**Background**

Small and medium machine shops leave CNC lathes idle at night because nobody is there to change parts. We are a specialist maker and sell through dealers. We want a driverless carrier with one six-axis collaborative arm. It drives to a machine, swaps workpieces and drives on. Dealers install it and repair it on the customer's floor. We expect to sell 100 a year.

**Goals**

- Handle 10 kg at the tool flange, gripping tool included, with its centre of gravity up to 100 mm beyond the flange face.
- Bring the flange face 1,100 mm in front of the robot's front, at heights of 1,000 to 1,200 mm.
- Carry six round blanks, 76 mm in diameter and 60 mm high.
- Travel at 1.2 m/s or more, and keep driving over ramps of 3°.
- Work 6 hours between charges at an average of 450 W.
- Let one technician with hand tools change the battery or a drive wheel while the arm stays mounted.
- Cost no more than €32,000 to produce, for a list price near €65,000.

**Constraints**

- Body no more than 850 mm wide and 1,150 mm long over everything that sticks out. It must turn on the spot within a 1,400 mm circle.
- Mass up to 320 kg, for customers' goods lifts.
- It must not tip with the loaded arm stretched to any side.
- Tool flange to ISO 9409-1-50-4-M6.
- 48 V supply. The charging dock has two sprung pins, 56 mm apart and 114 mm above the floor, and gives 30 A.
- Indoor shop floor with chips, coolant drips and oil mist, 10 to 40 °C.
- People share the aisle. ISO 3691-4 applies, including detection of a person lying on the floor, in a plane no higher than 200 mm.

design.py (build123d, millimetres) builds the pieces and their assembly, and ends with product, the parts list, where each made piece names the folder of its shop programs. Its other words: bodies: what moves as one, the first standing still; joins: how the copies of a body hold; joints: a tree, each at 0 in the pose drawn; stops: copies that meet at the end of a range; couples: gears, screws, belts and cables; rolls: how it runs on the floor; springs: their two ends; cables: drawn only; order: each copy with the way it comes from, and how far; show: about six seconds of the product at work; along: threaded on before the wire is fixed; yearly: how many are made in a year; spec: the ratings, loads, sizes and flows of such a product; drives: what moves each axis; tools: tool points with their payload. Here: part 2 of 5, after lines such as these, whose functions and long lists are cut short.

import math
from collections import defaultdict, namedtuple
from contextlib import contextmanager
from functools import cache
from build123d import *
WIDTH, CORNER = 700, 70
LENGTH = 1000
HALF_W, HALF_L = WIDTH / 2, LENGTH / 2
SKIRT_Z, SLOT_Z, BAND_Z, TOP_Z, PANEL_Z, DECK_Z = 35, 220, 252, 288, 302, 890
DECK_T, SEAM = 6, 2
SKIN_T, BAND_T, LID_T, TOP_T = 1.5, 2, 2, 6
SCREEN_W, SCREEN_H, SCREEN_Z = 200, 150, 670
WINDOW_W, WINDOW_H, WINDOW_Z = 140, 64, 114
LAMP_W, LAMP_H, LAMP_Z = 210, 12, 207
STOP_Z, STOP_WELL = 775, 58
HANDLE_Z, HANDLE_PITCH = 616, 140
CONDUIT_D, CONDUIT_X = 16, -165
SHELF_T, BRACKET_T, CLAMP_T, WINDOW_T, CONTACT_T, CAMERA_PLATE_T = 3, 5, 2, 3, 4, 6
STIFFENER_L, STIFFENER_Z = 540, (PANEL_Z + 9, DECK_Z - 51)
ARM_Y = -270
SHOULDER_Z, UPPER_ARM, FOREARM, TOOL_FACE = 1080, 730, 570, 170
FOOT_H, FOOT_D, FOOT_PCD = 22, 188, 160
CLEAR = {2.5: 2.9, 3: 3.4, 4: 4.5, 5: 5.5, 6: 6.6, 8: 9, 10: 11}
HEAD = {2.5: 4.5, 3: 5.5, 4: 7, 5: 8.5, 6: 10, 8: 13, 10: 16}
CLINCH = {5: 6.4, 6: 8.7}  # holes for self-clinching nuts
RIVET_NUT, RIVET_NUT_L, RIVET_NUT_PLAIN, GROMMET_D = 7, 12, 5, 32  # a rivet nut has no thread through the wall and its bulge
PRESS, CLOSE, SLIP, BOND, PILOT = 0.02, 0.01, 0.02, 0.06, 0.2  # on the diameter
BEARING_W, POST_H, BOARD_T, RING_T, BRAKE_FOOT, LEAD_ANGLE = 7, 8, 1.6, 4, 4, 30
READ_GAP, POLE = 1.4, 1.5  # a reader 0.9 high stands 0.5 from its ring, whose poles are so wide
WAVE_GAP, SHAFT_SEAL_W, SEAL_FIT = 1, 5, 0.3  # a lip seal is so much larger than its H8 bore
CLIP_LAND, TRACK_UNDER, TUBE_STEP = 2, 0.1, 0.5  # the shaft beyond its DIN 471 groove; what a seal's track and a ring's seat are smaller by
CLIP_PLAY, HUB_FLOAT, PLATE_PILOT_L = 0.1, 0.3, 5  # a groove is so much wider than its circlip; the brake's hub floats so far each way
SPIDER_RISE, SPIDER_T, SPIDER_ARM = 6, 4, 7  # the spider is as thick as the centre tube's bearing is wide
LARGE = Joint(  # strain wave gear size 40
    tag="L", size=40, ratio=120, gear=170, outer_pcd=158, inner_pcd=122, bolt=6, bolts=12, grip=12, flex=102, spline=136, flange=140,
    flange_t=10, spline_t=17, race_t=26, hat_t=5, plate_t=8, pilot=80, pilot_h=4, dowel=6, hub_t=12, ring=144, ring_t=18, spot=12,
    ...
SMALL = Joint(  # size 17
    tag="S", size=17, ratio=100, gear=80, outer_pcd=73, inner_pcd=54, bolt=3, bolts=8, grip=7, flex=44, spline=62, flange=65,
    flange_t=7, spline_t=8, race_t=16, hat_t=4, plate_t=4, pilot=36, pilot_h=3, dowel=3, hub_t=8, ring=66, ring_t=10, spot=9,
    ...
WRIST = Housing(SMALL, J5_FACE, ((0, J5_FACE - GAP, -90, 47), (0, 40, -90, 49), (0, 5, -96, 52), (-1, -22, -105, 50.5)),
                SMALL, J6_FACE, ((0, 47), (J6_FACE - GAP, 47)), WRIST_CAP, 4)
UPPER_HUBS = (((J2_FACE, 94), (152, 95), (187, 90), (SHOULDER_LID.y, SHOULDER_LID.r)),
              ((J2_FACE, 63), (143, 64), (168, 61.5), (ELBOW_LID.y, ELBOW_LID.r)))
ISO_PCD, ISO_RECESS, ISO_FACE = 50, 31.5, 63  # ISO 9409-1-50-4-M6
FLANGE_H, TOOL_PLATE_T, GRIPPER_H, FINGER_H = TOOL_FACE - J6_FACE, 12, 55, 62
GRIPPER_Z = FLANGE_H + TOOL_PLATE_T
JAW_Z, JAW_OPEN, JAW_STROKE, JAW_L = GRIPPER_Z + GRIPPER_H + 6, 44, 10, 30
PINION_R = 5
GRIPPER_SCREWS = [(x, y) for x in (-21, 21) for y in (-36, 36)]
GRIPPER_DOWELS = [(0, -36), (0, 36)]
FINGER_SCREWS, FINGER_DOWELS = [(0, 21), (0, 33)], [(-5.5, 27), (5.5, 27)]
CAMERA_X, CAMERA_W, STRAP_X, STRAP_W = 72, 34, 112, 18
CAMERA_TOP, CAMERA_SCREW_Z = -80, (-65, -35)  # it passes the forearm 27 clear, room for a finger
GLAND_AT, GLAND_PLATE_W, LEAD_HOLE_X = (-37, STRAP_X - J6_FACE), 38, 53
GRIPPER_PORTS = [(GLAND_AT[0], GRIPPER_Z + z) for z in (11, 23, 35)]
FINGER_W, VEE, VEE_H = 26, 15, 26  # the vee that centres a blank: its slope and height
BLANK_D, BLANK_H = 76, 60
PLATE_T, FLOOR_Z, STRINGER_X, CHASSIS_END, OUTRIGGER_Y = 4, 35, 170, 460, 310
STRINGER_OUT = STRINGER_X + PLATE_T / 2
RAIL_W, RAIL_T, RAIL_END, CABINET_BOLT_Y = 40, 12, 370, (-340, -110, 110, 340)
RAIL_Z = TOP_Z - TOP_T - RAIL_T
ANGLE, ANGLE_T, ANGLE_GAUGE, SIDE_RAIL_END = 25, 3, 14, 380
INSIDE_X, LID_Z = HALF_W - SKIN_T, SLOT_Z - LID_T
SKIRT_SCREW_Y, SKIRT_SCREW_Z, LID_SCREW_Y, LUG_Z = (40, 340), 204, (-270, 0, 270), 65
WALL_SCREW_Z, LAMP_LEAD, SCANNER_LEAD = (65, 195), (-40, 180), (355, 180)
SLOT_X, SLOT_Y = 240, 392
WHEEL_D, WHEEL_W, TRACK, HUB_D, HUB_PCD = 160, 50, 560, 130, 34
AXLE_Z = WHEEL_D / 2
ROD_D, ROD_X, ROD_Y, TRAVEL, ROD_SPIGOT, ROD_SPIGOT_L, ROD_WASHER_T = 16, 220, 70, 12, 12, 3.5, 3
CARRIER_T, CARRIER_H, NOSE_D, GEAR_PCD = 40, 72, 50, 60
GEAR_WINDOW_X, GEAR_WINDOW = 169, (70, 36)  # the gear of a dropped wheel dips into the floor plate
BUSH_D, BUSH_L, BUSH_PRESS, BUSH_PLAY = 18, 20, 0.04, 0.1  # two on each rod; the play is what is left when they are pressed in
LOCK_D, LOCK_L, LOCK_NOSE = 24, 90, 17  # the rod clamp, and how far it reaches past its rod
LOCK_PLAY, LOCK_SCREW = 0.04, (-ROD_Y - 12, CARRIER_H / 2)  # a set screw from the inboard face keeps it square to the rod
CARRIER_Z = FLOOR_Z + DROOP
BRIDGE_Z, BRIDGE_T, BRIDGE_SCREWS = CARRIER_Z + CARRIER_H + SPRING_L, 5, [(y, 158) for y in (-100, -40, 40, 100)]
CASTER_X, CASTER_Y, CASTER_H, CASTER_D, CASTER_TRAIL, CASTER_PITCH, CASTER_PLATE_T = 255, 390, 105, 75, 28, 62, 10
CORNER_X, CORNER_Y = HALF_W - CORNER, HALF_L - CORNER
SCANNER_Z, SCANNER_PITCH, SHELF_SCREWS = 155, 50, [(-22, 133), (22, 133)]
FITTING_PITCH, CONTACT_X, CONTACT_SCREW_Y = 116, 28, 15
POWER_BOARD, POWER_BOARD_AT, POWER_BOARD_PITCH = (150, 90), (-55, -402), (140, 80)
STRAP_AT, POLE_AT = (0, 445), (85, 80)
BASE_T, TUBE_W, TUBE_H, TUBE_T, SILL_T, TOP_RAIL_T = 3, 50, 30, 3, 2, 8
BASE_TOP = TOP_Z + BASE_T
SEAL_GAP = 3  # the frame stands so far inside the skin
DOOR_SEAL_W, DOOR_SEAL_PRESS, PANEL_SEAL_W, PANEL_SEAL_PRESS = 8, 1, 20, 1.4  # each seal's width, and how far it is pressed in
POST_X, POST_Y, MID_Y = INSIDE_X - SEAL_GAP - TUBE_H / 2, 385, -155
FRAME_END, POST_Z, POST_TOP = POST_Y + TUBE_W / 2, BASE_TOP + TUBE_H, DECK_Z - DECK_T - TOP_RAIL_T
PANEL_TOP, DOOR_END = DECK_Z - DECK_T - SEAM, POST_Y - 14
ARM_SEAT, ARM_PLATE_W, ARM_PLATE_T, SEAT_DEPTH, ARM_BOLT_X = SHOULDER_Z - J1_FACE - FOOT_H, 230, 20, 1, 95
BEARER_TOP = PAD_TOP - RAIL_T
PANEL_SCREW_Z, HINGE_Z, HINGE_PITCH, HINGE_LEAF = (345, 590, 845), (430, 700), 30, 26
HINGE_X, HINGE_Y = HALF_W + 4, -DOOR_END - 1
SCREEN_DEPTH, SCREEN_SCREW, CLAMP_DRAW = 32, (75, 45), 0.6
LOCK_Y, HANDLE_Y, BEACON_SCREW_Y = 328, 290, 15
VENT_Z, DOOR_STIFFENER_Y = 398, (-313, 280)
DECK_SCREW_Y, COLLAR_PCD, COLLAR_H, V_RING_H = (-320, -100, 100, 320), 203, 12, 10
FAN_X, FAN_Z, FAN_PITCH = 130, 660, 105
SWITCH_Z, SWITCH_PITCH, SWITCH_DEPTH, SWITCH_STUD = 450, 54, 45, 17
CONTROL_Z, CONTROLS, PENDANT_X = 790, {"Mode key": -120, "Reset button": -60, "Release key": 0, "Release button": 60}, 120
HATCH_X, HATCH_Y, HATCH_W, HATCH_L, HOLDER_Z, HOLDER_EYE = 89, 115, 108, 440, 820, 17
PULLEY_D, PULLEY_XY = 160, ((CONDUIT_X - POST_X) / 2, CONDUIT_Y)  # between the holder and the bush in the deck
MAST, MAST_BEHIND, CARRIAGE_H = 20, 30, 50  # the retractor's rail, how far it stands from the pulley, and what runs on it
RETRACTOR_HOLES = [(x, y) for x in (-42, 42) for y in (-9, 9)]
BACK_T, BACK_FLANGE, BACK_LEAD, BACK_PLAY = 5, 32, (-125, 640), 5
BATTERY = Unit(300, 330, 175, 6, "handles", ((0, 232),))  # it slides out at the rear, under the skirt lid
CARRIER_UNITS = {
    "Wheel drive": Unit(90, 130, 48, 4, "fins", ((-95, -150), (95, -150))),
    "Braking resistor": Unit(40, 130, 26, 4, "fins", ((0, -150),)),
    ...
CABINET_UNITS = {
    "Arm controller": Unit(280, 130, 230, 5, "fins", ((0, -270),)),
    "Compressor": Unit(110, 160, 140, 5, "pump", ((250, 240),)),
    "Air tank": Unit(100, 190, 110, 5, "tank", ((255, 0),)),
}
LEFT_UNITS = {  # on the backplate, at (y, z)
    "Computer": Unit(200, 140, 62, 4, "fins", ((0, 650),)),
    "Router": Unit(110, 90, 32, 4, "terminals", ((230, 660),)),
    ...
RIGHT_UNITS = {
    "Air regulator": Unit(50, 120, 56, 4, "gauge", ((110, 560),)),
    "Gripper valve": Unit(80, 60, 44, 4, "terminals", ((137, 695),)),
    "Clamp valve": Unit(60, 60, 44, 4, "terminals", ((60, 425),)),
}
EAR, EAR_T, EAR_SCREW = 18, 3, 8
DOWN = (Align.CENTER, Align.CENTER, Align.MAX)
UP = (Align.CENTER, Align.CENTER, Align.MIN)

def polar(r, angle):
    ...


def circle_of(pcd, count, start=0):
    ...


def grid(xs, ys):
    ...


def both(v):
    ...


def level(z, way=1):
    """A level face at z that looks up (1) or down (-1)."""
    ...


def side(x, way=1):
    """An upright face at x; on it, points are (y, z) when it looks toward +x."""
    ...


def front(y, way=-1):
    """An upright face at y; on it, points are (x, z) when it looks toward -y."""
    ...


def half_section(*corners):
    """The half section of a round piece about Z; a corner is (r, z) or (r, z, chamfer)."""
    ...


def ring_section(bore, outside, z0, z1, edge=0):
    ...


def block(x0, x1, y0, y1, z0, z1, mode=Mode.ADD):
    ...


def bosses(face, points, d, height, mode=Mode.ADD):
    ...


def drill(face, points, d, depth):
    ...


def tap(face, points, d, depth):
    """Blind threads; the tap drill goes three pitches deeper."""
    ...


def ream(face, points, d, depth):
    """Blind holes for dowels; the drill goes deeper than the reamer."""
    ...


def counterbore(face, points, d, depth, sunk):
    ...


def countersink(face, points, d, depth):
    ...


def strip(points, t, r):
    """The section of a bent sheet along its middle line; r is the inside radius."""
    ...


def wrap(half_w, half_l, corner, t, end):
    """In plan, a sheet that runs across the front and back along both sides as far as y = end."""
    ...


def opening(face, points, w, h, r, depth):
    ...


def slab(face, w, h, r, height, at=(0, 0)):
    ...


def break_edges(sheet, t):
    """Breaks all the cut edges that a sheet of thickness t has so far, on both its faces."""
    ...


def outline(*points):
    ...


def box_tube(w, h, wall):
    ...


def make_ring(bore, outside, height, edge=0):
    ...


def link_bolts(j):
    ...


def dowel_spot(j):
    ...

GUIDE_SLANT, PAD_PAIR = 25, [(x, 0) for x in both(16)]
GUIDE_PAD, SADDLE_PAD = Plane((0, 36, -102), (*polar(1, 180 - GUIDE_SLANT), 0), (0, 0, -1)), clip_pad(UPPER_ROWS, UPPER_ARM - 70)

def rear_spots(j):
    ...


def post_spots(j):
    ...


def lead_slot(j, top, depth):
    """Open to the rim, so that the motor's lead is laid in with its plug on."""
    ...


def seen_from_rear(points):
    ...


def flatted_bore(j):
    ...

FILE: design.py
@cache
def make_magnet_rotor(j):
    with BuildPart() as rotor:
        revolve(ring_section(j.shaft + 3 + BOND, j.rotor, 2 - j.stator_end, -j.seat - 4, 0.5), Axis.Z)
    return rotor.part


@cache
def make_brake(j):
    bore, disc, top, end = j.shaft / 2 + 2.5, j.disc / 2 + 0.5, -j.plate_end, -j.brake_end
    with BuildPart() as brake:
        revolve(ring_section(2 * bore, j.motor, top - BRAKE_FOOT, top), Axis.Z)
        revolve(ring_section(2 * bore, j.brake, end, top), Axis.Z)
        revolve(ring_section(2 * bore - 1, 2 * disc, top - BRAKE_FOOT - 3, top - BRAKE_FOOT), Axis.Z, mode=Mode.SUBTRACT)
        drill(level(top), [(0, 0)], j.bearing - 2, 2)  # its foot bears on the outer ring alone
        rear = level(end, -1)
        drill(rear, seen_from_rear(rear_spots(j)), CLEAR[j.small], j.brake_t)
        drill(rear, seen_from_rear(rear_spots(j)), HEAD[j.small] + 3, j.brake_t - BRAKE_FOOT)
        drill(rear, seen_from_rear(post_spots(j)), 3, 6)
        lead_slot(j, top, j.brake_t)
    return brake.part


@cache
def make_brake_disc(j):
    """Its hub floats on the shaft's flat, between a shoulder and the encoder ring, and so takes no thrust."""
    top, end = -j.plate_end - BRAKE_FOOT, RING_T - j.shaft_end + HUB_FLOAT
    with BuildPart() as disc:
        revolve(ring_section(j.shaft_bore, j.shaft + 4, end, -j.journal_end - HUB_FLOAT), Axis.Z)
        revolve(ring_section(j.shaft_bore, j.disc, top - 2.9, top - 0.1), Axis.Z)
        extrude(flatted_bore(j), end, mode=Mode.SUBTRACT)
    return disc.part


@cache
def make_lip_seal(shaft, bore, width):
    """Its open side, which goes toward the grease, lies at z = 0."""
    r, outside = shaft / 2, bore / 2
    t = min(1.5, (outside - r) / 4)
    with BuildPart() as seal:
        revolve(half_section((r + t / 2, width), (outside, width), (outside, 0), (outside - t, 0), (outside - t, width - t), (r + 1.5 * t, width - t),
                             (r + t, 0.5), (r + t / 4, 0.5), (r - 0.15, 0.5 + t / 2)), Axis.Z)
    return seal.part


def make_shaft_seal(j):
    return make_lip_seal(j.shaft, j.bearing + SEAL_FIT, SHAFT_SEAL_W)


def make_output_seal(j):
    return make_lip_seal(j.flange, j.seal + SEAL_FIT, j.flange_t - 3)


def make_tip_seal(j):
    """Keeps the gear's grease out of the hollow shaft."""
    return make_lip_seal(j.tip, j.tip_seal + SEAL_FIT, j.tip_seal_w)


def make_wave_washer(j):
    return make_ring(j.bearing - 6, j.bearing - 0.5, WAVE_GAP)


def ball_track(bore, outside, width, gap):
    section = (outside - bore) / 2
    r = bore / 2 + section / 3 + gap
    return (r, 0), (r, width / 4), (r + section / 4, width / 2), (r, 3 * width / 4), (r, width)


@cache
def make_inner_ring(bore, outside, width):
    with BuildPart() as ring:
        revolve(half_section((bore / 2, 0), *ball_track(bore, outside, width, 0), (bore / 2, width)), Axis.Z)
    return ring.part


@cache
def make_outer_ring(bore, outside, width, flange=0):
    with BuildPart() as ring:
        revolve(half_section((outside / 2, 0, 0.3), *ball_track(bore, outside, width, 0.03), (outside / 2, width, 0.3)), Axis.Z)
        if flange:
            revolve(ring_section(outside - 1, outside + 2 * flange, 0, flange), Axis.Z)
    return ring.part


def shaft_bearing(j):
    return j.shaft, j.bearing, BEARING_W


def tube_bearing(j):
    return j.ring_hub, j.tube_bearing, SPIDER_T


@cache
def make_encoder_ring(seat, outside, hub=0):
    """Two tracks of narrow poles on a steel carrier: their field has died away, to under 1%, at the reader on the board's other face.
    A set screw holds it, so that the board and the brake behind it can be changed."""
    bore, shoulder = seat + 2 * SLIP, READ_GAP + RING_T - SPIDER_RISE
    with BuildPart() as ring:
        revolve(ring_section(bore, outside, 0, RING_T), Axis.Z)
        if hub:
            revolve(half_section((bore / 2, 0), (hub / 2 + 0.8, 0), (hub / 2 + 0.8, shoulder), (hub / 2, shoulder), (hub / 2, shoulder - SPIDER_T, 0.3),
                                 (bore / 2, shoulder - SPIDER_T)), Axis.Z)
        drill(side(outside / 2), [(0, RING_T / 2)], 2.5, outside / 2)
    return ring.part


def make_motor_encoder_ring(j):
    return make_encoder_ring(j.shaft - 3, j.encoder)


def make_output_encoder_ring(j):
    """The centre tube's bearing sits on the ring's own hub, k5, so the tracks run as true as that bearing."""
    return make_encoder_ring(j.tube - TUBE_STEP, j.encoder, j.ring_hub + CLOSE)


# ================================================================ foot and tool
def foot_bolts():
    return circle_of(FOOT_PCD, 4, 45)


def foot_dowels():
    return circle_of(FOOT_PCD, 2, 90)


@cache
def make_foot():
    j, bore = LARGE, (LARGE.pilot + PILOT) / 2
    with BuildPart() as foot:
        revolve(half_section((bore, 0, 0.5), (FOOT_D / 2, 0, 0.5), (FOOT_D / 2, FOOT_H, 0.5), (bore, FOOT_H, 0.5)), Axis.Z)
        counterbore(level(FOOT_H), link_bolts(j), j.bolt, FOOT_H, FOOT_H - j.hub_t)
        drill(level(FOOT_H), dowel_spot(j), j.dowel + SLIP, FOOT_H)
        drill(level(FOOT_H), foot_bolts(), 10, FOOT_H)
        drill(level(FOOT_H), foot_dowels(), 8 - PRESS, FOOT_H)
    return foot.part


@cache
def make_foot_collar():
    bore = FOOT_D / 2 + 2
    with BuildPart() as collar:
        revolve(half_section((bore, 0), (bore + 11, 0), (bore + 11, COLLAR_H, 2), (bore, COLLAR_H, 0.5)), Axis.Z)
        tap(level(0, -1), circle_of(COLLAR_PCD, 3), 4, 7)
    return collar.part


@cache
def make_v_ring():
    """It is stretched by 8% on to the shoulder and turns with it; its lip runs on the collar's top"""
    r, top = FOOT_D / 2 - 2.2, V_RING_H
    with BuildPart() as ring:
        revolve(half_section((r, top), (r + 5, top, 1.5), (r + 7, 4), (r + 4, 3.5), (r + 10, 0.8), (r + 9.3, -0.3), (r, 2.5)), Axis.Z)
    return ring.part


def iso_bolts():
    return circle_of(ISO_PCD, 4, 45)


ISO_DOWEL = [(-ISO_PCD / 2, 0)]


@cache
def make_tool_flange():
    """Its face is ISO 9409-1-50-4-M6."""
    j, pilot, recess, r = SMALL, (SMALL.pilot + PILOT) / 2, ISO_RECESS / 2 + 0.01, WRIST.leg[-1][1]
    with BuildPart() as flange:
        revolve(half_section((pilot, 0, 0.5), (r, 0, 0.5), (r, 11, 2), (ISO_FACE / 2, 11), (ISO_FACE / 2, FLANGE_H, 0.3), (recess, FLANGE_H, 0.5), (recess, FLANGE_H - 6),
                             (6, FLANGE_H - 6), (6, j.pilot_h + 1), (pilot, j.pilot_h + 1)), Axis.Z)
        counterbore(level(FLANGE_H), link_bolts(j), j.bolt, FLANGE_H, FLANGE_H - j.hub_t)
        drill(level(FLANGE_H), dowel_spot(j), j.dowel + SLIP, FLANGE_H)
        drill(level(FLANGE_H), iso_bolts(), 6, FLANGE_H)
        drill(level(FLANGE_H), ISO_DOWEL, 6 + SLIP, FLANGE_H)
    return flange.part


CAMERA_BACK, TONGUE_Z = CAMERA_X + CAMERA_PLATE_T, FLANGE_H + TOOL_PLATE_T / 2
CAMERA_FOOT, CAMERA_DOWELS = [(y, TONGUE_Z) for y in both(5.5)], [(y, TONGUE_Z) for y in both(13)]
CAMERA_DOWEL_D, CAMERA_DOWEL_DEPTH, CAMERA_SLOT_L = 3, 5, 4  # one dowel places the bracket; the other, in a slot, only keeps it from turning
GLAND_FOOT = [(GLAND_AT[0] + y, TONGUE_Z) for y in both(12)]


@cache
def make_tool_plate():
    """Its tongue carries the camera and the conduit's end, each on a bracket of its own."""
    x, y, near, far = 33, 45, GLAND_AT[0] - GLAND_PLATE_W / 2, CAMERA_W / 2
    with BuildPart() as plate:
        with BuildSketch(level(FLANGE_H)) as plan:
            add(outline((-x, y), (-x, -y), (x - 11, -y), (x + 3, near), (CAMERA_X, near), (CAMERA_X, far), (x, far), (x, y)))
            fillet([v for v in plan.vertices() if v.X < CAMERA_X - 1], 8)
        extrude(amount=TOOL_PLATE_T)
        bosses(level(FLANGE_H, -1), [(0, 0)], ISO_RECESS - 0.05, 4)
        top = level(GRIPPER_Z)
        counterbore(top, iso_bolts(), 6, TOOL_PLATE_T, 7)
        drill(top, ISO_DOWEL, 6 - PRESS, TOOL_PLATE_T)
        drill(top, GRIPPER_SCREWS, 5, TOOL_PLATE_T)
        drill(top, GRIPPER_DOWELS, 4 - PRESS, TOOL_PLATE_T)
        drill(top, [(LEAD_HOLE_X, GLAND_AT[0])], 22, TOOL_PLATE_T)
        tap(side(CAMERA_X), CAMERA_FOOT + GLAND_FOOT, 4, 12)
        ream(side(CAMERA_X), CAMERA_DOWELS[1:], CAMERA_DOWEL_D, CAMERA_DOWEL_DEPTH)
        with BuildSketch(side(CAMERA_X)):
            with Locations(CAMERA_DOWELS[0]):
                SlotOverall(CAMERA_SLOT_L, CAMERA_DOWEL_D + SLIP)
        extrude(amount=-CAMERA_DOWEL_DEPTH, mode=Mode.SUBTRACT)
    return plate.part


def tool_bracket(y, width, top):
    foot = GRIPPER_Z + 1.5
    slab(side(CAMERA_X), width, foot - top, 3, CAMERA_PLATE_T, (y, (foot + top) / 2))


@cache
def make_camera_bracket():
    face = side(CAMERA_BACK)
    with BuildPart() as bracket:
        tool_bracket(0, CAMERA_W, CAMERA_SCREW_Z[0] - 10)
        drill(face, CAMERA_FOOT + [(0, height) for height in CAMERA_SCREW_Z], CLEAR[4], CAMERA_PLATE_T)
        drill(face, CAMERA_DOWELS, CAMERA_DOWEL_D - PRESS, CAMERA_PLATE_T)
    return bracket.part


@cache
def make_gland_bracket():
    """It holds the conduit's end, which so turns with the tool, and keeps its pull off the camera."""
    face = side(CAMERA_BACK)
    with BuildPart() as bracket:
        tool_bracket(GLAND_AT[0], GLAND_PLATE_W, GLAND_AT[1] - GLAND_PLATE_W / 2)
        drill(face, GLAND_FOOT, CLEAR[4], CAMERA_PLATE_T)
        drill(face, [GLAND_AT], 25, CAMERA_PLATE_T)  # M25 x 1.5
    return bracket.part


@cache
def make_camera():
    x = CAMERA_BACK + CAMERA_W / 2
    with BuildPart() as camera:
        slab(level(CAMERA_TOP), CAMERA_W, CAMERA_W, 3, -20 - CAMERA_TOP, (x, 0))
        bosses(level(-20), [(x, 0)], 25, 50)
        bosses(level(GRIPPER_Z + 2), [(x, 0)], 66, 48)
        drill(level(GRIPPER_Z + 50), [(x, 0)], 36, 12)
        drill(side(CAMERA_BACK, -1), [(0, z) for z in CAMERA_SCREW_Z], 4, 8)
    return camera.part


@cache
def make_gripper():
    top = GRIPPER_Z + GRIPPER_H
    with BuildPart() as body:
        slab(level(GRIPPER_Z), 58, 94, 6, GRIPPER_H)
        for way in both(1):
            block(-9.05, 9.05, way * (JAW_OPEN - JAW_L - JAW_STROKE), way * JAW_OPEN, top - 16, top, Mode.SUBTRACT)
            block(-13.05, 13.05, way * (JAW_OPEN - JAW_L - JAW_STROKE), way * JAW_OPEN, top - 16, top - 8, Mode.SUBTRACT)
        block(-9.05, 9.05, -32, 32, top - 22, top - 15.5, Mode.SUBTRACT)
        drill(level(top - 21), [(0, 0)], 5.05, 9)
        counterbore(level(top), GRIPPER_SCREWS, 5, GRIPPER_H, GRIPPER_H - 20)
        drill(level(GRIPPER_Z, -1), GRIPPER_DOWELS, 4 + SLIP, 7)
        bosses(side(29), GRIPPER_PORTS, 9, 6)  # two push-in fittings and the sensor's socket
    return body.part


@cache
def make_jaw():
    top = GRIPPER_Z + GRIPPER_H
    with BuildPart() as jaw:
        block(-9, 9, JAW_OPEN - JAW_L, JAW_OPEN, top - 15.95, JAW_Z)
        block(-13, 13, JAW_OPEN - JAW_L, JAW_OPEN, top - 15.95, top - 8.05)
        block(PINION_R + 0.1, 9, -10, 30, top - 21.9, top - 15.9)  # its rack
        drill(level(JAW_Z), FINGER_SCREWS, 5, 12)
        drill(level(JAW_Z), FINGER_DOWELS, 3 + SLIP, 5)
    return jaw.part


@cache
def make_gripper_pinion():
    top = GRIPPER_Z + GRIPPER_H
    with BuildPart() as pinion:
        bosses(level(top - 21.95), [(0, 0)], 2 * PINION_R, 6.4)
        bosses(level(top - 29.9), [(0, 0)], 5, 9)
    return pinion.part


FINGER_PAD, FINGER_TIP = BLANK_D / 2 + 3, JAW_Z + FINGER_H


@cache
def make_finger():
    inner, pad, tip, half = JAW_OPEN - JAW_L, FINGER_PAD, FINGER_TIP, FINGER_W / 2
    rise = math.tan(math.radians(VEE))
    with BuildPart() as finger:
        with BuildSketch(side(-half)) as profile:
            add(outline((inner, JAW_Z), (pad + 15, JAW_Z), (pad + 15, JAW_Z + 20), (pad + 9, tip), (pad + 1.5, tip), (pad, tip - 4), (pad, tip - VEE_H),
                        (pad + 4, tip - VEE_H - 8), (pad + 4, JAW_Z + 8), (inner, JAW_Z + 8)))
            fillet(profile.vertices().sort_by_distance((pad + 4, JAW_Z + 8))[0], 5.5)
        extrude(amount=FINGER_W)
        with BuildSketch(level(tip)) as vee:
            add(outline((-FINGER_W, pad - half * rise), (FINGER_W, pad - half * rise), (0, pad + half * rise)))
            fillet(vee.vertices().sort_by(Axis.Y)[-1], 8)
        extrude(amount=-VEE_H - 8, mode=Mode.SUBTRACT)
        drill(level(JAW_Z + 8), FINGER_SCREWS, CLEAR[5], 8)
        drill(level(JAW_Z + 8), FINGER_DOWELS, 3 - PRESS, 8)
    return finger.part


CLIP_EYE, CLIP_T = (17, 18), 6  # the eye lies so far along the link and above its pad


def clip_eye(x):
    bore = CONDUIT_D / 2 + 0.75
    block(x - 7, x + 7, -7, 7, 0, CLIP_EYE[1] - bore)
    eye = side(x).shift_origin((x, 0, CLIP_EYE[1]))
    revolve(eye * half_section((bore, -7, 1.2), (bore + 3.5, -7), (bore + 3.5, 7), (bore, 7, 1.2)), Axis(eye.origin, eye.z_dir))


@cache
def make_conduit_clip():
    """The conduit slides through it."""
    with BuildPart() as clip:
        slab(level(0), 34, 18, 3, CLIP_T, (7, 0))
        clip_eye(CLIP_EYE[0])
        drill(level(CLIP_T), [(0, 0)], CLEAR[5], CLIP_T)
    return clip.part


SADDLE_R, SADDLE_FROM, SADDLE_ARC = SADDLE_PAD.origin.Z + CLIP_EYE[1], 105, 170  # the conduit's middle round the elbow, and the saddle's angles


@cache
def make_conduit_saddle():
    """It carries the conduit round the folded elbow, clear of the painted hub; its eye keeps it in line while the elbow is straight."""
    hub, floor, rim = UPPER_HUBS[1][1][1] + 1, SADDLE_R - CONDUIT_D / 2, SADDLE_R + 3
    x, z = polar(1, SADDLE_FROM)
    elbow = Plane((UPPER_ARM - SADDLE_PAD.origin.X, 0, -SADDLE_PAD.origin.Z), (x, 0, z), (0, 1, 0))
    with BuildPart() as saddle:
        slab(level(0), 90, 18, 3, CLIP_T, (20, 0))
        clip_eye(34)
        drill(elbow.offset(15), [(0, 0)], 2 * hub, 30)
        revolve(elbow * half_section((hub, -13.5), (rim, -13.5), (rim, -11.5), (floor, -4.5), (floor, 4.5), (rim, 11.5), (rim, 13.5), (hub, 13.5)),
                Axis(elbow.origin, elbow.z_dir), SADDLE_ARC)
        drill(level(CLIP_T), PAD_PAIR, CLEAR[5], CLIP_T)
    return saddle.part


GUIDE_BORE, GUIDE_RIM, GUIDE_H = 26, 14, 48
GUIDE_EYE = Plane((0, 0, GUIDE_H), (0, 0, 1), (1, 0, 0))


@cache
def make_conduit_guide():
    """A ring with a round rim. It turns with the shoulder, and holds the conduit off the housing and the upper arm's hub."""
    with BuildPart() as guide:
        slab(level(0), 50, 18, 3, CLIP_T)
        bosses(level(0), [(0, 0)], GUIDE_RIM - 1, GUIDE_H - (GUIDE_BORE + GUIDE_RIM) / 2)
        with Locations(GUIDE_EYE):
            Torus((GUIDE_BORE + GUIDE_RIM) / 2, GUIDE_RIM / 2)
        drill(level(CLIP_T), PAD_PAIR, CLEAR[5], CLIP_T)
    return guide.part


def make_conduit_collar():
    """It grips the conduit and is drawn back against the last clip, so that the wrist keeps its loop."""
    return make_ring(CONDUIT_D, CONDUIT_D + 8, 12, 2)


def make_wrist_strap():
    """Stretched by a tenth on to the wrist. The conduit rubs on it when J6 winds it round."""
    barrel = 2 * WRIST.leg[0][1]
    return make_ring(barrel - 0.6, barrel + 6, STRAP_W, 1)


# ================================================================ carrier
def ear_holes(unit):
    xs = both(unit.w / 2 - 20) if unit.w > 100 else (0,)
    return grid(xs, both(unit.l / 2 + EAR / 2))


def unit_holes(unit):
    return [(x + u, y + v) for x, y in unit.spots for u, v in ear_holes(unit)]


def retractor_screws():
    return [(PULLEY_XY[0] + x, PULLEY_XY[1] - MAST_BEHIND + y) for x, y in RETRACTOR_HOLES]


def floor_nuts():
    return [hole for unit in CABINET_UNITS.values() for hole in unit_holes(unit)] + retractor_screws()


def power_board_spots():
    return grid(both(POWER_BOARD_PITCH[0] / 2), both(POWER_BOARD_PITCH[1] / 2))


@cache
def make_floor_plate():
    x0, x1, y0, y1 = STRINGER_OUT + 7, ROD_X + 25, OUTRIGGER_Y + 8, CHASSIS_END + 6
    quarter = [(x1, y0), (x0, y0), (x0, y1)]
    half = [*((x, -y) for x, y in quarter[::-1]), *quarter]
    with BuildPart() as floor:
        with BuildSketch(level(FLOOR_Z)) as plan:
            add(outline(*half, *((-x, -y) for x, y in half)))
            fillet(plan.vertices(), 5)
        extrude(amount=-PLATE_T)
        top = level(FLOOR_Z)
        opening(top, BATTERY.spots, 220, 250, 20, PLATE_T)
        opening(top, [(x, 0) for x in both(GEAR_WINDOW_X)], *GEAR_WINDOW, 5, PLATE_T)
        break_edges(floor, PLATE_T)
        drill(top, unit_holes(BATTERY), CLINCH[BATTERY.screw], PLATE_T)
        drill(top, grid(both(ROD_X), both(ROD_Y)), ROD_SPIGOT + SLIP, PLATE_T)
        for unit in CARRIER_UNITS.values():
            drill(top, unit_holes(unit), unit.screw, PLATE_T)
        drill(top, [(POWER_BOARD_AT[0] + x, POWER_BOARD_AT[1] + y) for x, y in power_board_spots()], 3, PLATE_T)
        drill(top, [STRAP_AT], 4, PLATE_T)
    return floor.part


@cache
def make_stringer():
    half = [(44, 132), (44, FLOOR_Z), (CHASSIS_END, FLOOR_Z), (CHASSIS_END, LID_Z), (RAIL_END + 10, LID_Z), (RAIL_END + 10, RAIL_Z)]
    face = side(STRINGER_OUT)
    with BuildPart() as stringer:
        extrude(face * outline(*half, *((-y, z) for y, z in half[::-1])), PLATE_T, dir=(-1, 0, 0))
        opening(face, [(y, 155) for y in both(195)], 160, 150, 25, PLATE_T)
        drill(face, [SCANNER_LEAD], GROMMET_D, PLATE_T)
        drill(face, BRIDGE_SCREWS, CLINCH[6], PLATE_T)
        drill(face, [(CORNER_Y + y, z) for y, z in SHELF_SCREWS], 4, PLATE_T)
    return stringer.part


@cache
def make_outrigger():
    x, face = INSIDE_X - ANGLE_T, front(-PLATE_T / 2)
    with BuildPart() as outrigger:
        extrude(face * outline((STRINGER_OUT, FLOOR_Z), (x, FLOOR_Z), (x, LID_Z - ANGLE_T), (STRINGER_OUT, LID_Z - ANGLE_T)), PLATE_T, dir=(0, 1, 0))
        opening(face, [(258, 162)], 110, 56, 15, PLATE_T)
    return outrigger.part


WALL_FACE, WALL_SCREWS = front(-CHASSIS_END - PLATE_T), grid(both(STRINGER_OUT + ANGLE_GAUGE), WALL_SCREW_Z)


@cache
def make_end_wall():
    """It unscrews: the rear one for the battery, the front one for the fuses, contactors and wheel drives."""
    half = STRINGER_OUT + ANGLE
    with BuildPart() as wall:
        slab(WALL_FACE, 2 * half, LID_Z - FLOOR_Z, 4, -PLATE_T, (0, (LID_Z + FLOOR_Z) / 2))
        opening(WALL_FACE, [(x, SCANNER_Z - 18) for x in both(half)], 2 * ANGLE + 6, 60, 8, PLATE_T)  # room for a scanner shelf
        drill(WALL_FACE, WALL_SCREWS, CLEAR[5], PLATE_T)
        drill(WALL_FACE, [(x, WINDOW_Z) for x in both(FITTING_PITCH / 2)], 4, PLATE_T)
        opening(WALL_FACE, [(0, WINDOW_Z)], 80, 18, 8, PLATE_T)
        drill(WALL_FACE, [LAMP_LEAD], GROMMET_D, PLATE_T)
    return wall.part


def caster_holes():
    return grid(both(CASTER_PITCH / 2), both(CASTER_PITCH / 2))


@cache
def make_caster_plate():
    y0 = OUTRIGGER_Y + PLATE_T / 2
    with BuildPart() as plate:
        with BuildSketch():
            add(outline((STRINGER_OUT, y0), (320, y0), (320, 400), (300, 440), (STRINGER_OUT, 450)))
        extrude(amount=CASTER_PLATE_T / 2, both=True)
        drill(level(CASTER_PLATE_T / 2), [(CASTER_X + x, CASTER_Y + y) for x, y in caster_holes()], 8, CASTER_PLATE_T)
    return plate.part


@cache
def make_chassis_rail():
    with BuildPart() as rail:
        Box(RAIL_W, 2 * RAIL_END, RAIL_T, align=UP)
        drill(level(RAIL_T), [(10, y) for y in CABINET_BOLT_Y], 10, RAIL_T)
    return rail.part


def angle_section():
    """Stock angle, its corner at the origin."""
    return outline((0, 0), (ANGLE, 0), (ANGLE, ANGLE_T), (ANGLE_T, ANGLE_T), (ANGLE_T, ANGLE), (0, ANGLE))


RAIL_NUTS = ((side(ANGLE_T), [(y, LID_Z - SKIRT_SCREW_Z) for s in SKIRT_SCREW_Y for y in both(s)]), (level(ANGLE_T), [(ANGLE_GAUGE, y) for y in LID_SCREW_Y]))
LUG_NUT = side(ANGLE_T), [(ANGLE_GAUGE, 0)]


@cache
def make_side_rail():
    with BuildPart() as rail:
        extrude(front(0) * angle_section(), SIDE_RAIL_END, both=True)
        for face, points in RAIL_NUTS:
            drill(face, points, CLINCH[5], ANGLE_T)
    return rail.part


@cache
def make_chassis_lug():
    with BuildPart() as lug:
        extrude(angle_section(), 20, both=True)
        drill(*LUG_NUT, CLINCH[5], ANGLE_T)
    return lug.part


@cache
def make_stiffener():
    """It is bonded along a free edge of the skirts, end panels and doors."""
    with BuildPart() as stiffener:
        extrude(side(0) * angle_section(), STIFFENER_L / 2, both=True)
    return stiffener.part


LUG_Y = OUTRIGGER_Y - PLATE_T / 2
SKIRT_SCREWS = [(-y, SKIRT_SCREW_Z) for y in SKIRT_SCREW_Y] + [(ANGLE_GAUGE - LUG_Y, LUG_Z)]


def side_holes(points, d, t):
    """The same holes at (y, z) in the right and the left flank."""
    drill(side(HALF_W), points, d, t)
    drill(side(t - HALF_W), points, d, t)


@cache
def make_skirt():
    with BuildPart() as skirt:
        extrude(level(SKIRT_Z) * wrap(HALF_W, HALF_L, CORNER, SKIN_T, -SEAM / 2), SLOT_Z - SKIRT_Z, dir=(0, 0, 1))
        opening(front(-HALF_L), [(0, WINDOW_Z)], WINDOW_W, WINDOW_H, 3, SKIN_T)
        opening(front(-HALF_L), [(0, LAMP_Z)], LAMP_W, LAMP_H, 3, SKIN_T)
        break_edges(skirt, SKIN_T)
        side_holes(SKIRT_SCREWS, CLEAR[5], SKIN_T)
    return skirt.part


@cache
def make_skirt_lid():
    inset = SKIN_T + 0.5
    with BuildPart() as lid:
        slab(level(LID_Z), WIDTH - 2 * inset, LENGTH - 2 * inset, CORNER - inset, LID_T)
        opening(level(SLOT_Z), [(0, 0)], 2 * SLOT_X - 14, 2 * SLOT_Y - 14, 12, LID_T)
        with BuildSketch(level(SLOT_Z)):  # a scanner slides out through its corner
            for way in both(1):
                SlotCenterPoint((way * HALF_W, way * HALF_L), (way * CORNER_X, way * CORNER_Y), 72)
        extrude(amount=-LID_T, mode=Mode.SUBTRACT)
        break_edges(lid, LID_T)
        drill(level(SLOT_Z), grid(both(INSIDE_X - ANGLE_GAUGE), LID_SCREW_Y), CLEAR[5], LID_T)
    return lid.part

@cache
def make_slot_wall():
    with BuildPart() as wall:
        extrude(level(SLOT_Z) * wrap(SLOT_X, SLOT_Y, 20, SKIN_T, -SEAM / 2), TOP_Z - TOP_T - 1 - SLOT_Z, dir=(0, 0, 1))
    return wall.part


def cabinet_bolts():
    return grid(both(STRINGER_X + 10), CABINET_BOLT_Y)


@cache
def make_top_plate():
    with BuildPart() as plate:
        slab(level(TOP_Z - TOP_T), WIDTH - 2 * BAND_T, LENGTH - 2 * BAND_T, CORNER - BAND_T, TOP_T)
        drill(level(TOP_Z), cabinet_bolts(), CLEAR[10], TOP_T)
        opening(level(TOP_Z), [(0, 0)], 2 * HATCH_X + HATCH_W + 4, 700, 20, TOP_T)
        drill(level(TOP_Z), floor_nuts(), 12, TOP_T)  # room for the nuts under the cabinet floor
    return plate.part


@cache
def make_band():
    with BuildPart() as band:
        extrude(level(BAND_Z) * wrap(HALF_W, HALF_L, CORNER, BAND_T, -SEAM / 2), TOP_Z - BAND_Z, dir=(0, 0, 1))
        break_edges(band, BAND_T)
    return band.part


@cache
def make_window():
    with BuildPart() as window:
        slab(front(SKIN_T - HALF_L), WINDOW_W + 20, WINDOW_H + 20, 5, -WINDOW_T, (0, WINDOW_Z))
    return window.part


@cache
def make_status_lamp():
    with BuildPart() as lamp:
        slab(front(SKIN_T - HALF_L), LAMP_W + 16, LAMP_H + 8, 3, -10, (0, LAMP_Z))
        slab(front(SKIN_T - HALF_L), LAMP_W - 0.8, LAMP_H - 0.8, 3, SKIN_T + 1, (0, LAMP_Z))
    return lamp.part


FITTING_DEPTH = HALF_L - CHASSIS_END - PLATE_T


@cache
def make_depth_camera():
    with BuildPart() as camera:
        slab(level(0), FITTING_PITCH + 14, 26, 6, 4)
        slab(level(0), 96, 26, 12, FITTING_DEPTH - 8)
        drill(level(FITTING_DEPTH - 8), [(x, 0) for x in (-32, -10, 16, 32)], 11, 1.5)
        drill(level(4), [(x, 0) for x in both(FITTING_PITCH / 2)], CLEAR[4], 4)
    return camera.part


@cache
def make_charging_block():
    top = FITTING_DEPTH - CONTACT_T
    with BuildPart() as holder:
        slab(level(0), WINDOW_W - 2, WINDOW_H - 2, 4, top)
        counterbore(level(top), [(x, 0) for x in both(FITTING_PITCH / 2)], 4, top, top - 12)
        tap(level(top), grid(both(CONTACT_X), both(CONTACT_SCREW_Y)), 4, 12)
        drill(level(top), [(x, 0) for x in both(CONTACT_X)], 9, top)
    return holder.part


@cache
def make_charging_contact():
    with BuildPart() as contact:
        slab(level(0), 36, 46, 4, CONTACT_T)
        countersink(level(CONTACT_T), [(0, y) for y in both(CONTACT_SCREW_Y)], 4, CONTACT_T)
    return contact.part


def scanner_holes():
    return grid(both(SCANNER_PITCH / 2), both(SCANNER_PITCH / 2))


@cache
def make_scanner_shelf():
    t = SHELF_T
    with BuildPart() as shelf:
        extrude(front(0) * strip([(STRINGER_OUT + t / 2, SCANNER_Z - 35), (STRINGER_OUT + t / 2, SCANNER_Z - t / 2), (CORNER_X + 36, SCANNER_Z - t / 2)], t, t), 35, both=True)
        drill(side(STRINGER_OUT + t), SHELF_SCREWS, CLEAR[4], t)
        drill(level(SCANNER_Z), [(CORNER_X + x, y) for x, y in scanner_holes()], CLEAR[5], t)
    return shelf.part


@cache
def make_scanner():
    with BuildPart() as scanner:
        slab(level(0), 80, 80, 8, LID_Z - 2 - SCANNER_Z)
        revolve(half_section((0, 0), (30, 0), (30, SLOT_Z - SCANNER_Z), (33, BAND_Z - 7 - SCANNER_Z), (33, BAND_Z - 2 - SCANNER_Z, 2), (0, BAND_Z - 2 - SCANNER_Z)), Axis.Z)
        drill(level(0, -1), scanner_holes(), 5, 10)
    return scanner.part


@cache
def make_guide_rod():
    """Its spigots have play in the floor plate and the bridge, so that it settles to the carrier's bushes before its screws are tightened."""
    length, r, end = BRIDGE_Z - FLOOR_Z, (ROD_SPIGOT - PILOT) / 2, ROD_SPIGOT_L
    with BuildPart() as rod:
        revolve(half_section((0, -end), (r, -end, 0.5), (r, 0), (ROD_D / 2, 0, 0.5), (ROD_D / 2, length, 0.5), (r, length), (r, length + end, 0.5), (0, length + end)), Axis.Z)
        tap(level(length + end), [(0, 0)], 8, 20)
        tap(level(-end, -1), [(0, 0)], 8, 20)
    return rod.part


def gear_screws():
    return [(y, AXLE_Z - CARRIER_Z + z) for y, z in circle_of(GEAR_PCD, 4, 45)]


@cache
def make_wheel_carrier():
    rods = [(0, y) for y in both(ROD_Y)]
    with BuildPart() as carrier:
        Box(CARRIER_T, 2 * ROD_Y + CARRIER_T, CARRIER_H, align=UP)
        chamfer(carrier.edges().filter_by(Axis.Z), 4)
        drill(level(CARRIER_H), rods, BUSH_D, CARRIER_H)
        drill(front(ROD_Y + CARRIER_T / 2, 1), [(0, CARRIER_H / 2)], LOCK_D, CARRIER_T / 2 + LOCK_NOSE + 1)
        drill(side(-CARRIER_T / 2, -1), [LOCK_SCREW], 4, CARRIER_T / 2)
        drill(side(CARRIER_T / 2), [(0, AXLE_Z - CARRIER_Z)], NOSE_D + 0.05, CARRIER_T)
        drill(side(CARRIER_T / 2), gear_screws(), CLEAR[5], CARRIER_T)
    return carrier.part


@cache
def make_rod_clamp():
    """Its spring locks the wheel's carrier on the rod, so that the robot's whole weight steadies the arm: 650 N m against 310. Air frees it for driving."""
    with BuildPart() as clamp:
        bosses(front(-LOCK_NOSE, 1), [(0, 0)], LOCK_D - LOCK_PLAY, LOCK_L)
        chamfer(clamp.edges().filter_by(GeomType.CIRCLE), 1)
        bosses(front(LOCK_L - LOCK_NOSE, 1), [(0, 0)], 9, 12)  # its push-in fitting
        drill(level(LOCK_D / 2), [(0, 0)], ROD_D + 0.1, LOCK_D)
    return clamp.part


@cache
def make_spring_bridge():
    """Its leg points down, so that a driver reaches its screws past the wheel."""
    t = BRIDGE_T
    with BuildPart() as bridge:
        extrude(front(0) * strip([(STRINGER_OUT + t / 2, BRIDGE_Z - 38), (STRINGER_OUT + t / 2, BRIDGE_Z + t / 2), (ROD_X + 20, BRIDGE_Z + t / 2)], t, t), ROD_Y + 42, both=True)
        drill(side(STRINGER_OUT + t), BRIDGE_SCREWS, CLEAR[6], t)
        drill(level(BRIDGE_Z + t), [(ROD_X, y) for y in both(ROD_Y)], ROD_SPIGOT + SLIP, t)
    return bridge.part


HUB_FACE = TRACK / 2 - 14 - (ROD_X - CARRIER_T / 2)  # from the gear's mounting face
HUB_WEB = 10


@cache
def make_gear_motor():
    with BuildPart() as case:
        Cylinder(34, 62, align=DOWN)
        Cylinder(NOSE_D / 2, CARRIER_T, align=UP)
        slab(level(-62), 60, 60, 8, -100)
        slab(level(-162), 56, 56, 10, -22)
        block(-12, 12, 30, 42, -155, -125)
        drill(level(CARRIER_T), [(0, 0)], 35.05, 60)
        drill(level(0), circle_of(GEAR_PCD, 4, 45), 5, 12)
    return case.part


@cache
def make_gear_output():
    with BuildPart() as output:
        revolve(half_section((0, CARRIER_T - 59.9), (17.5, CARRIER_T - 59.9), (17.5, CARRIER_T + 0.5), (23, CARRIER_T + 0.5), (23, HUB_FACE), (9.98, HUB_FACE),
                             (9.98, HUB_FACE + 5, 0.5), (0, HUB_FACE + 5)), Axis.Z)
        drill(level(HUB_FACE), circle_of(HUB_PCD, 6), 5, 13)
    return output.part


@cache
def make_wheel_hub():
    r, half, web = HUB_D / 2, WHEEL_W / 2, -14
    with BuildPart() as hub:
        revolve(half_section((r - 8, -half, 1), (r, -half, 1), (r, half, 1), (r - 8, half, 1), (r - 8, web + HUB_WEB), (10, web + HUB_WEB), (10, web, 0.5), (r - 8, web)), Axis.Z)
        drill(level(web + HUB_WEB), circle_of(HUB_PCD, 6), CLEAR[5], HUB_WEB)
    return hub.part


@cache
def make_caster_head():
    with BuildPart() as head:
        slab(level(CASTER_H), 80, 80, 8, -5)
        bosses(level(CASTER_H - 5, -1), [(0, 0)], 62, 9)
        bosses(level(CASTER_H - 14, -1), [(0, 0)], 20, 7)
        drill(level(CASTER_H), caster_holes(), CLEAR[8], 5)
    return head.part


@cache
def make_caster_fork():
    top, axle = CASTER_H - 14.05, CASTER_D / 2
    with BuildPart() as fork:
        bosses(level(top, -1), [(0, 0)], 64, 9)
        for x in (-21, 17):
            extrude(side(x) * outline((-22, top - 5), (CASTER_TRAIL - 11, axle - 10), (CASTER_TRAIL + 11, axle - 10), (CASTER_TRAIL + 11, axle + 12), (22, top - 5)), 4, dir=(1, 0, 0))
        bosses(side(-24), [(CASTER_TRAIL, axle)], 12, 48)
        drill(level(top), [(0, 0)], 20.05, 9)
    return fork.part


@cache
def make_earthing_strap():
    with BuildPart() as strap:
        z = FLOOR_Z - PLATE_T - 1
        extrude(side(0) * strip([(-10, z), (12, z), (34, 1), (48, 1)], 2, 4), 10, both=True)
        drill(level(z + 1), [(0, 0)], CLEAR[4], 2)
    return strap.part


@cache
def make_power_board():
    with BuildPart() as board:
        with BuildSketch():
            Rectangle(*POWER_BOARD)
            with Locations(*power_board_spots()):
                Circle(1.6, mode=Mode.SUBTRACT)
        extrude(amount=BOARD_T)
    return board.part


@cache
def make_unit(unit):
    w, l, h = unit[:3]
    with BuildPart() as case:
        slab(level(0), w, l + 2 * EAR, 3, EAR_T)
        drill(level(EAR_T), ear_holes(unit), CLEAR[unit.screw], EAR_T)
        if unit.top == "tank":
            bosses(front(l / 2), [(0, h - w / 2)], w, l)
            fillet(case.edges().filter_by(GeomType.CIRCLE).filter_by(lambda e: e.radius > w / 3), w / 4)
            for y in both(l / 4):
                block(-w / 4, w / 4, y - 6, y + 6, 0, h / 3)
        elif unit.top == "pump":
            block(-w / 3, w / 3, -l / 3, l / 3, 0, h / 4)
            bosses(front(l / 2), [(0, 0.45 * w)], 0.8 * w, l)
            slab(level(h / 3), w / 2, w / 2, 6, 2 * h / 3, (0, -l / 4))
        else:
            slab(level(0), w, l, 4, h - 10)
        lid = level(h - 10)
        if unit.top == "fins":
            with Locations(lid), GridLocations(12, 0, int(w // 12), 1):
                Box(3, l - 50, 10, align=UP)
        if unit.top in ("fins", "terminals"):
            for y in both(l / 2 - 12):
                block(6 - w / 2, w / 2 - 6, y - 6, y + 6, h - 10, h)
        if unit.top == "studs":
            bosses(lid, [(0, y) for y in both(l / 4)], 12, 10)
        if unit.top == "gauge":
            bosses(lid, [(0, 0)], 40, 10)
        if unit.top == "handles":
            bosses(lid, [(x, POLE_AT[1]) for x in both(POLE_AT[0])], 18, 10)
            for x in both(w / 2 - 30):
                block(x - 8, x + 8, -60, 60, h - 10, h)
    return case.part


# ================================================================ cabinet
@cache
def make_cabinet_floor():
    with BuildPart() as floor:
        slab(level(TOP_Z), WIDTH - 2 * SKIN_T, LENGTH - 2 * SKIN_T, CORNER - SKIN_T, BASE_T)
        top = level(BASE_TOP)
        opening(top, [(x, HATCH_Y) for x in (-255, *both(HATCH_X))], HATCH_W, HATCH_L, 20, BASE_T)
        opening(top, [(x, ARM_Y) for x in (0, 255)], HATCH_W, 150, 20, BASE_T)
        break_edges(floor, BASE_T)
        drill(top, cabinet_bolts(), CLEAR[10], BASE_T)
        drill(top, floor_nuts(), CLINCH[5], BASE_T)
    return floor.part


@cache
def make_edge_trim():
    """It lines a hatch in the cabinet floor that cables pass through."""
    with BuildPart() as trim:
        slab(level(0), HATCH_W + 6, HATCH_L + 6, 23, 2)
        slab(level(0), HATCH_W, HATCH_L, 20, -BASE_T - 2)
        opening(level(2), [(0, 0)], HATCH_W - 4, HATCH_L - 4, 18, BASE_T + 4)
    return trim.part


@cache
def make_long_sill():
    with BuildPart() as sill:
        extrude(front(0) * box_tube(TUBE_H, TUBE_H, SILL_T), FRAME_END, both=True)
    return sill.part


BACK_SCREW_X = BACK_FLANGE - 10
TUBE_NUTS = level(TUBE_H / 2), [(BACK_SCREW_X, y) for y in both(10)]


@cache
def make_cross_tube():
    with BuildPart() as tube:
        extrude(side(0) * box_tube(TUBE_W, TUBE_H, TUBE_T), POST_X - TUBE_H / 2, both=True)
        drill(*TUBE_NUTS, RIVET_NUT, TUBE_T)
    return tube.part


def hinge_screws(way):
    return [(HINGE_Y + way * HINGE_LEAF, z + dz) for z in HINGE_Z for dz in both(HINGE_PITCH / 2)]


PANEL_NUTS, HINGE_NUTS = [(0, z) for z in PANEL_SCREW_Z], [(y + POST_Y, z) for y, z in hinge_screws(-1)]
HOLDER_NUT = front(TUBE_W / 2, 1), [(0, HOLDER_Z)]


@cache
def make_post(corner):
    with BuildPart() as post:
        extrude(level(POST_Z) * box_tube(TUBE_H, TUBE_W, TUBE_T), POST_TOP - POST_Z)
        if corner:
            drill(side(TUBE_H / 2), PANEL_NUTS + HINGE_NUTS, RIVET_NUT, TUBE_T)
            drill(*HOLDER_NUT, RIVET_NUT, TUBE_T)
    return post.part


@cache
def make_deck_rail():
    with BuildPart() as rail:
        Box(TUBE_H, 2 * FRAME_END, TOP_RAIL_T, align=UP)
        drill(level(TOP_RAIL_T), [(0, y) for y in DECK_SCREW_Y], 6, TOP_RAIL_T)
    return rail.part


ARM_PLATE_CLAMPS = grid(both(100), both(75))  # tooling holes
ARM_PLATE_BOLTS = grid(both(ARM_BOLT_X), (-POST_Y - ARM_Y, MID_Y - ARM_Y))


@cache
def make_arm_pad():
    """It is welded on a cross tube; the arm plate is machined loose and bolted to it."""
    with BuildPart() as pad:
        Box(ARM_PLATE_W, RAIL_W, RAIL_T, align=UP)
        drill(level(RAIL_T), [(x, 0) for x in both(ARM_BOLT_X)], 10, RAIL_T)
    return pad.part


@cache
def make_arm_plate():
    with BuildPart() as plate:
        slab(level(0), ARM_PLATE_W, POST_Y + MID_Y + RAIL_W, 15, ARM_PLATE_T)
        top = level(ARM_PLATE_T)
        drill(top, [(0, 0)], FOOT_D + 4, SEAT_DEPTH)
        drill(top, [(0, 0)], 80, ARM_PLATE_T)
        drill(top, foot_bolts() + ARM_PLATE_BOLTS, CLEAR[10], ARM_PLATE_T)
        drill(top, foot_dowels(), 8 + SLIP, ARM_PLATE_T)
        drill(top, ARM_PLATE_CLAMPS, CLEAR[6], ARM_PLATE_T)
    return plate.part


def back_face(way):
    return side(way * BACK_T / 2, way)


BACK_SCREWS = [(BACK_SCREW_X, y + dy) for y in (MID_Y, POST_Y) for dy in both(10)]
BACK_SLOTS = [(y, BEARER_TOP - TUBE_H - ANGLE_GAUGE) for y in (MID_Y, POST_Y)]


@cache
def make_backplate():
    """It stands on its flange, clear of the upper tubes; slots take the screws into their lugs."""
    z0, z1, y0 = POST_Z + BACK_T / 2, BEARER_TOP - TUBE_H - BACK_PLAY, MID_Y - TUBE_W / 2
    with BuildPart() as plate:
        extrude(front(y0) * strip([(BACK_FLANGE, z0), (0, z0), (0, z1)], BACK_T, 1.5 * BACK_T), FRAME_END - y0, dir=(0, 1, 0))
        drill(level(z0 + BACK_T / 2), BACK_SCREWS, CLEAR[5], BACK_T)
        opening(back_face(1), [(y, z + 5) for y, z in BACK_SLOTS], CLEAR[5] + 0.5, 22, 2.9, BACK_T)
        for unit in (*LEFT_UNITS.values(), *RIGHT_UNITS.values()):
            drill(back_face(1), unit_holes(unit), unit.screw, BACK_T)
        drill(back_face(1), [BACK_LEAD], GROMMET_D, BACK_T)
    return plate.part


def stop_face():
    """On the front right corner, looking out along its diagonal."""
    return Plane((CORNER_X, -CORNER_Y, STOP_Z), (*polar(1, 45), 0), (*polar(1, -45), 0)).offset(CORNER)


def stop_hole():
    """A round hole of the flat sheet, as it lies after rolling."""
    def rim(r):
        spots = [(polar(r, math.degrees(u / (CORNER - SKIN_T / 2)) - 45), v) for u, v in circle_of(STOP_WELL, 24)]
        return Wire([Edge.make_spline([(CORNER_X + x, y - CORNER_Y, STOP_Z + v) for (x, y), v in spots], periodic=True, parameters=list(range(25)))])
    return Solid.make_loft([rim(CORNER - 6), rim(CORNER + 6)], ruled=True)


def fan_screws():
    return grid(both(FAN_PITCH / 2), both(FAN_PITCH / 2))


def switch_screws():
    return grid(both(SWITCH_PITCH / 2), both(SWITCH_PITCH / 2))


@cache
def make_end_panel(with_screen):
    face = front(-HALF_L)
    with BuildPart() as panel:
        extrude(level(PANEL_Z) * wrap(HALF_W, HALF_L, CORNER, SKIN_T, -DOOR_END - SEAM), PANEL_TOP - PANEL_Z, dir=(0, 0, 1))
        if with_screen:
            opening(face, [(0, SCREEN_Z)], 192, 138, 2, SKIN_T)  # cut-out of a 7 inch touch panel
        else:
            opening(face, grid(both(FAN_X), range(FAN_Z - 44, FAN_Z + 45, 11)), 88, 7, 3, SKIN_T)
        break_edges(panel, SKIN_T)
        add(stop_hole(), mode=Mode.SUBTRACT)
        side_holes([(-POST_Y, z) for z in PANEL_SCREW_Z], CLEAR[5], SKIN_T)
        drill(side(HALF_W), hinge_screws(-1), CLEAR[5], SKIN_T)
        if not with_screen:
            for x in both(FAN_X):
                drill(face, [(x + u, FAN_Z + v) for u, v in fan_screws()], CLEAR[4], SKIN_T)
            drill(face, [(x, CONTROL_Z) for x in CONTROLS.values()], 22.3, SKIN_T)
            drill(face, [(PENDANT_X, CONTROL_Z)], 20.3, SKIN_T)
            drill(face, [(0, SWITCH_Z)], 52, SKIN_T)
            drill(face, [(x, SWITCH_Z + z) for x, z in switch_screws()], CLEAR[4], SKIN_T)
    return panel.part


def handle_screws():
    return [(HANDLE_Y, HANDLE_Z + dz) for dz in both(HANDLE_PITCH / 2)]


@cache
def make_door():
    """It overlaps the frame all round, and shuts on the seal there."""
    face = side(HALF_W)
    with BuildPart() as door:
        slab(face, 2 * DOOR_END, PANEL_TOP - PANEL_Z, 2, -SKIN_T, (0, (PANEL_Z + PANEL_TOP) / 2))
        opening(face, grid((-80, 0, 80), range(VENT_Z - 28, VENT_Z + 29, 14)), 70, 6, 2.5, SKIN_T)
        break_edges(door, SKIN_T)
        drill(face, hinge_screws(1) + handle_screws(), CLEAR[5], SKIN_T)
        drill(face, [(LOCK_Y, HANDLE_Z)], 19.3, SKIN_T)
    return door.part


@cache
def make_outlet_filter():
    """The fans blow filtered air in, and it leaves through this mat and the door's slots."""
    with BuildPart() as holder:
        slab(level(0), 250, 84, 4, 10)
        opening(level(0, -1), [(0, 0)], 234, 68, 2, 2)
        opening(level(10), [(x, 0) for x in (-80, 0, 80)], 74, 68, 2, 2)
    return holder.part


SEAL_END = DOOR_END + SEAM / 2 + DOOR_SEAL_W


@cache
def make_door_seal():
    """On sill, posts and deck rail; it lies double on the posts, under the door's edge and the end panel's."""
    z0, z1 = PANEL_Z + 2, DECK_Z - DECK_T
    face, middle = side(INSIDE_X + DOOR_SEAL_PRESS), (0, (z0 + z1) / 2)
    with BuildPart() as seal:
        slab(face, 2 * SEAL_END, z1 - z0, 0.5, -SEAL_GAP - DOOR_SEAL_PRESS, middle)
        opening(face, [middle], 2 * (SEAL_END - 2 * DOOR_SEAL_W), z1 - z0 - 2 * DOOR_SEAL_W, 0.5, SEAL_GAP + DOOR_SEAL_PRESS)
    return seal.part


@cache
def make_panel_seal():
    """It is stuck along an end panel's upper or lower edge, and presses on the deck or on the cabinet floor."""
    with BuildPart() as seal:
        extrude(wrap(INSIDE_X, HALF_L - SKIN_T, CORNER - SKIN_T, SEAL_GAP, -SEAL_END), PANEL_SEAL_W, dir=(0, 0, 1))
    return seal.part


@cache
def make_hinge_leaf(on_door):
    """The pin's axis is Z; the leaves lie at x < 0."""
    way = 1 if on_door else -1
    with BuildPart() as leaf:
        block(-4, 0, way * 4.5, way * (HINGE_LEAF + 10), -25, 25)
        for z0, z1 in ((-10, 10),) if on_door else ((-25, -10.05), (10.05, 25)):
            bosses(level(z0), [(0, 0)], 7.8, z1 - z0)
            block(-3.5, 0, 0, way * 5, z0, z1)
        if on_door:
            drill(level(10), [(0, 0)], 4.05, 20)
        else:
            Cylinder(2, 50)
        countersink(side(0), [(way * HINGE_LEAF, z) for z in both(HINGE_PITCH / 2)], 5, 4)
    return leaf.part


@cache
def make_door_handle():
    with BuildPart() as handle:
        with BuildLine(Plane.XZ) as bow:
            FilletPolyline((-HANDLE_PITCH / 2, 0), (-HANDLE_PITCH / 2, 26), (HANDLE_PITCH / 2, 26), (HANDLE_PITCH / 2, 0), radius=12)
        with BuildSketch():
            with Locations((-HANDLE_PITCH / 2, 0)):
                Circle(5)
        sweep(path=bow.line)
        drill(level(0, -1), [(x, 0) for x in both(HANDLE_PITCH / 2)], 5, 11)
    return handle.part


LOCK_GRIP = SKIN_T + SEAL_GAP + TUBE_H + 0.1


@cache
def make_lock_body():
    with BuildPart() as lock:
        revolve(half_section((6.03, 4), (14, 4, 1.5), (14, 0), (9.5, 0), (9.5, -18), (6.03, -18)), Axis.Z)
        block(0, 8, 0, 8, 1, 4, Mode.SUBTRACT)  # the quarter turn that the spindle's lug runs in
        block(-1.5, 0, 0, 8, 1, 4, Mode.SUBTRACT)
        block(0, 8, -1.5, 0, 1, 4, Mode.SUBTRACT)
    return lock.part


@cache
def make_lock_spindle():
    with BuildPart() as cam:
        bosses(level(-LOCK_GRIP), [(0, 0)], 12, LOCK_GRIP + 4)
        block(0, 7.7, -1.5, 1.5, 1.1, 4)
        block(-1, 1, -4, 4, 1, 4, Mode.SUBTRACT)
        drill(level(-LOCK_GRIP, -1), [(0, 0)], 5, 10)
        bosses(level(-LOCK_GRIP, -1), [(0, 0)], 9, 2.5)
        drill(level(-LOCK_GRIP - 2.5, -1), [(0, 0)], 5, 3)
        for y in both(4.5):
            block(-6, 6, y - 1, y + 1, -LOCK_GRIP - 3, -LOCK_GRIP, Mode.SUBTRACT)
    return cam.part


@cache
def make_lock_cam():
    with BuildPart() as cam:
        slab(level(-LOCK_GRIP), 56, 18, 8, -3, (18, 0))
        chamfer(cam.edges().group_by(Axis.Z)[-1], 1.8)  # the ramp that draws the door in
        with BuildSketch(level(-LOCK_GRIP)):
            Circle(4.53)
            Rectangle(10, 7.06, mode=Mode.INTERSECT)
        extrude(amount=-3, mode=Mode.SUBTRACT)
    return cam.part


@cache
def make_panel_nut(d):
    with BuildPart() as nut:
        with BuildSketch():
            RegularPolygon(12, 6, major_radius=False)
            Circle(d / 2, mode=Mode.SUBTRACT)
        extrude(amount=4)
    return nut.part


@cache
def make_screen():
    with BuildPart() as screen:
        slab(level(0), SCREEN_W, SCREEN_H, 4, 5)
        slab(level(0), 191, 137, 3, -SCREEN_DEPTH)
        drill(level(-SCREEN_DEPTH, -1), grid(*map(both, SCREEN_SCREW)), 4, 8)
        opening(level(5), [(0, 2)], 156, 94, 1, 1)
    return screen.part


@cache
def make_screen_clamp():
    """A strap across the screen's back; the screws spring it down on to it, and so press its legs on the panel."""
    x, z = SCREEN_W / 2 + 1, -SCREEN_DEPTH - CLAMP_DRAW - CLAMP_T / 2
    with BuildPart() as clamp:
        extrude(front(0) * strip([(-x, -SKIN_T), (-x, z), (x, z), (x, -SKIN_T)], CLAMP_T, CLAMP_T), 12, both=True)
        drill(level(-SCREEN_DEPTH - CLAMP_DRAW), [(x, 0) for x in both(SCREEN_SCREW[0])], CLEAR[4], CLAMP_T)
    return clamp.part


WELL_DEPTH = 14  # the whole mushroom stands proud, for a palm
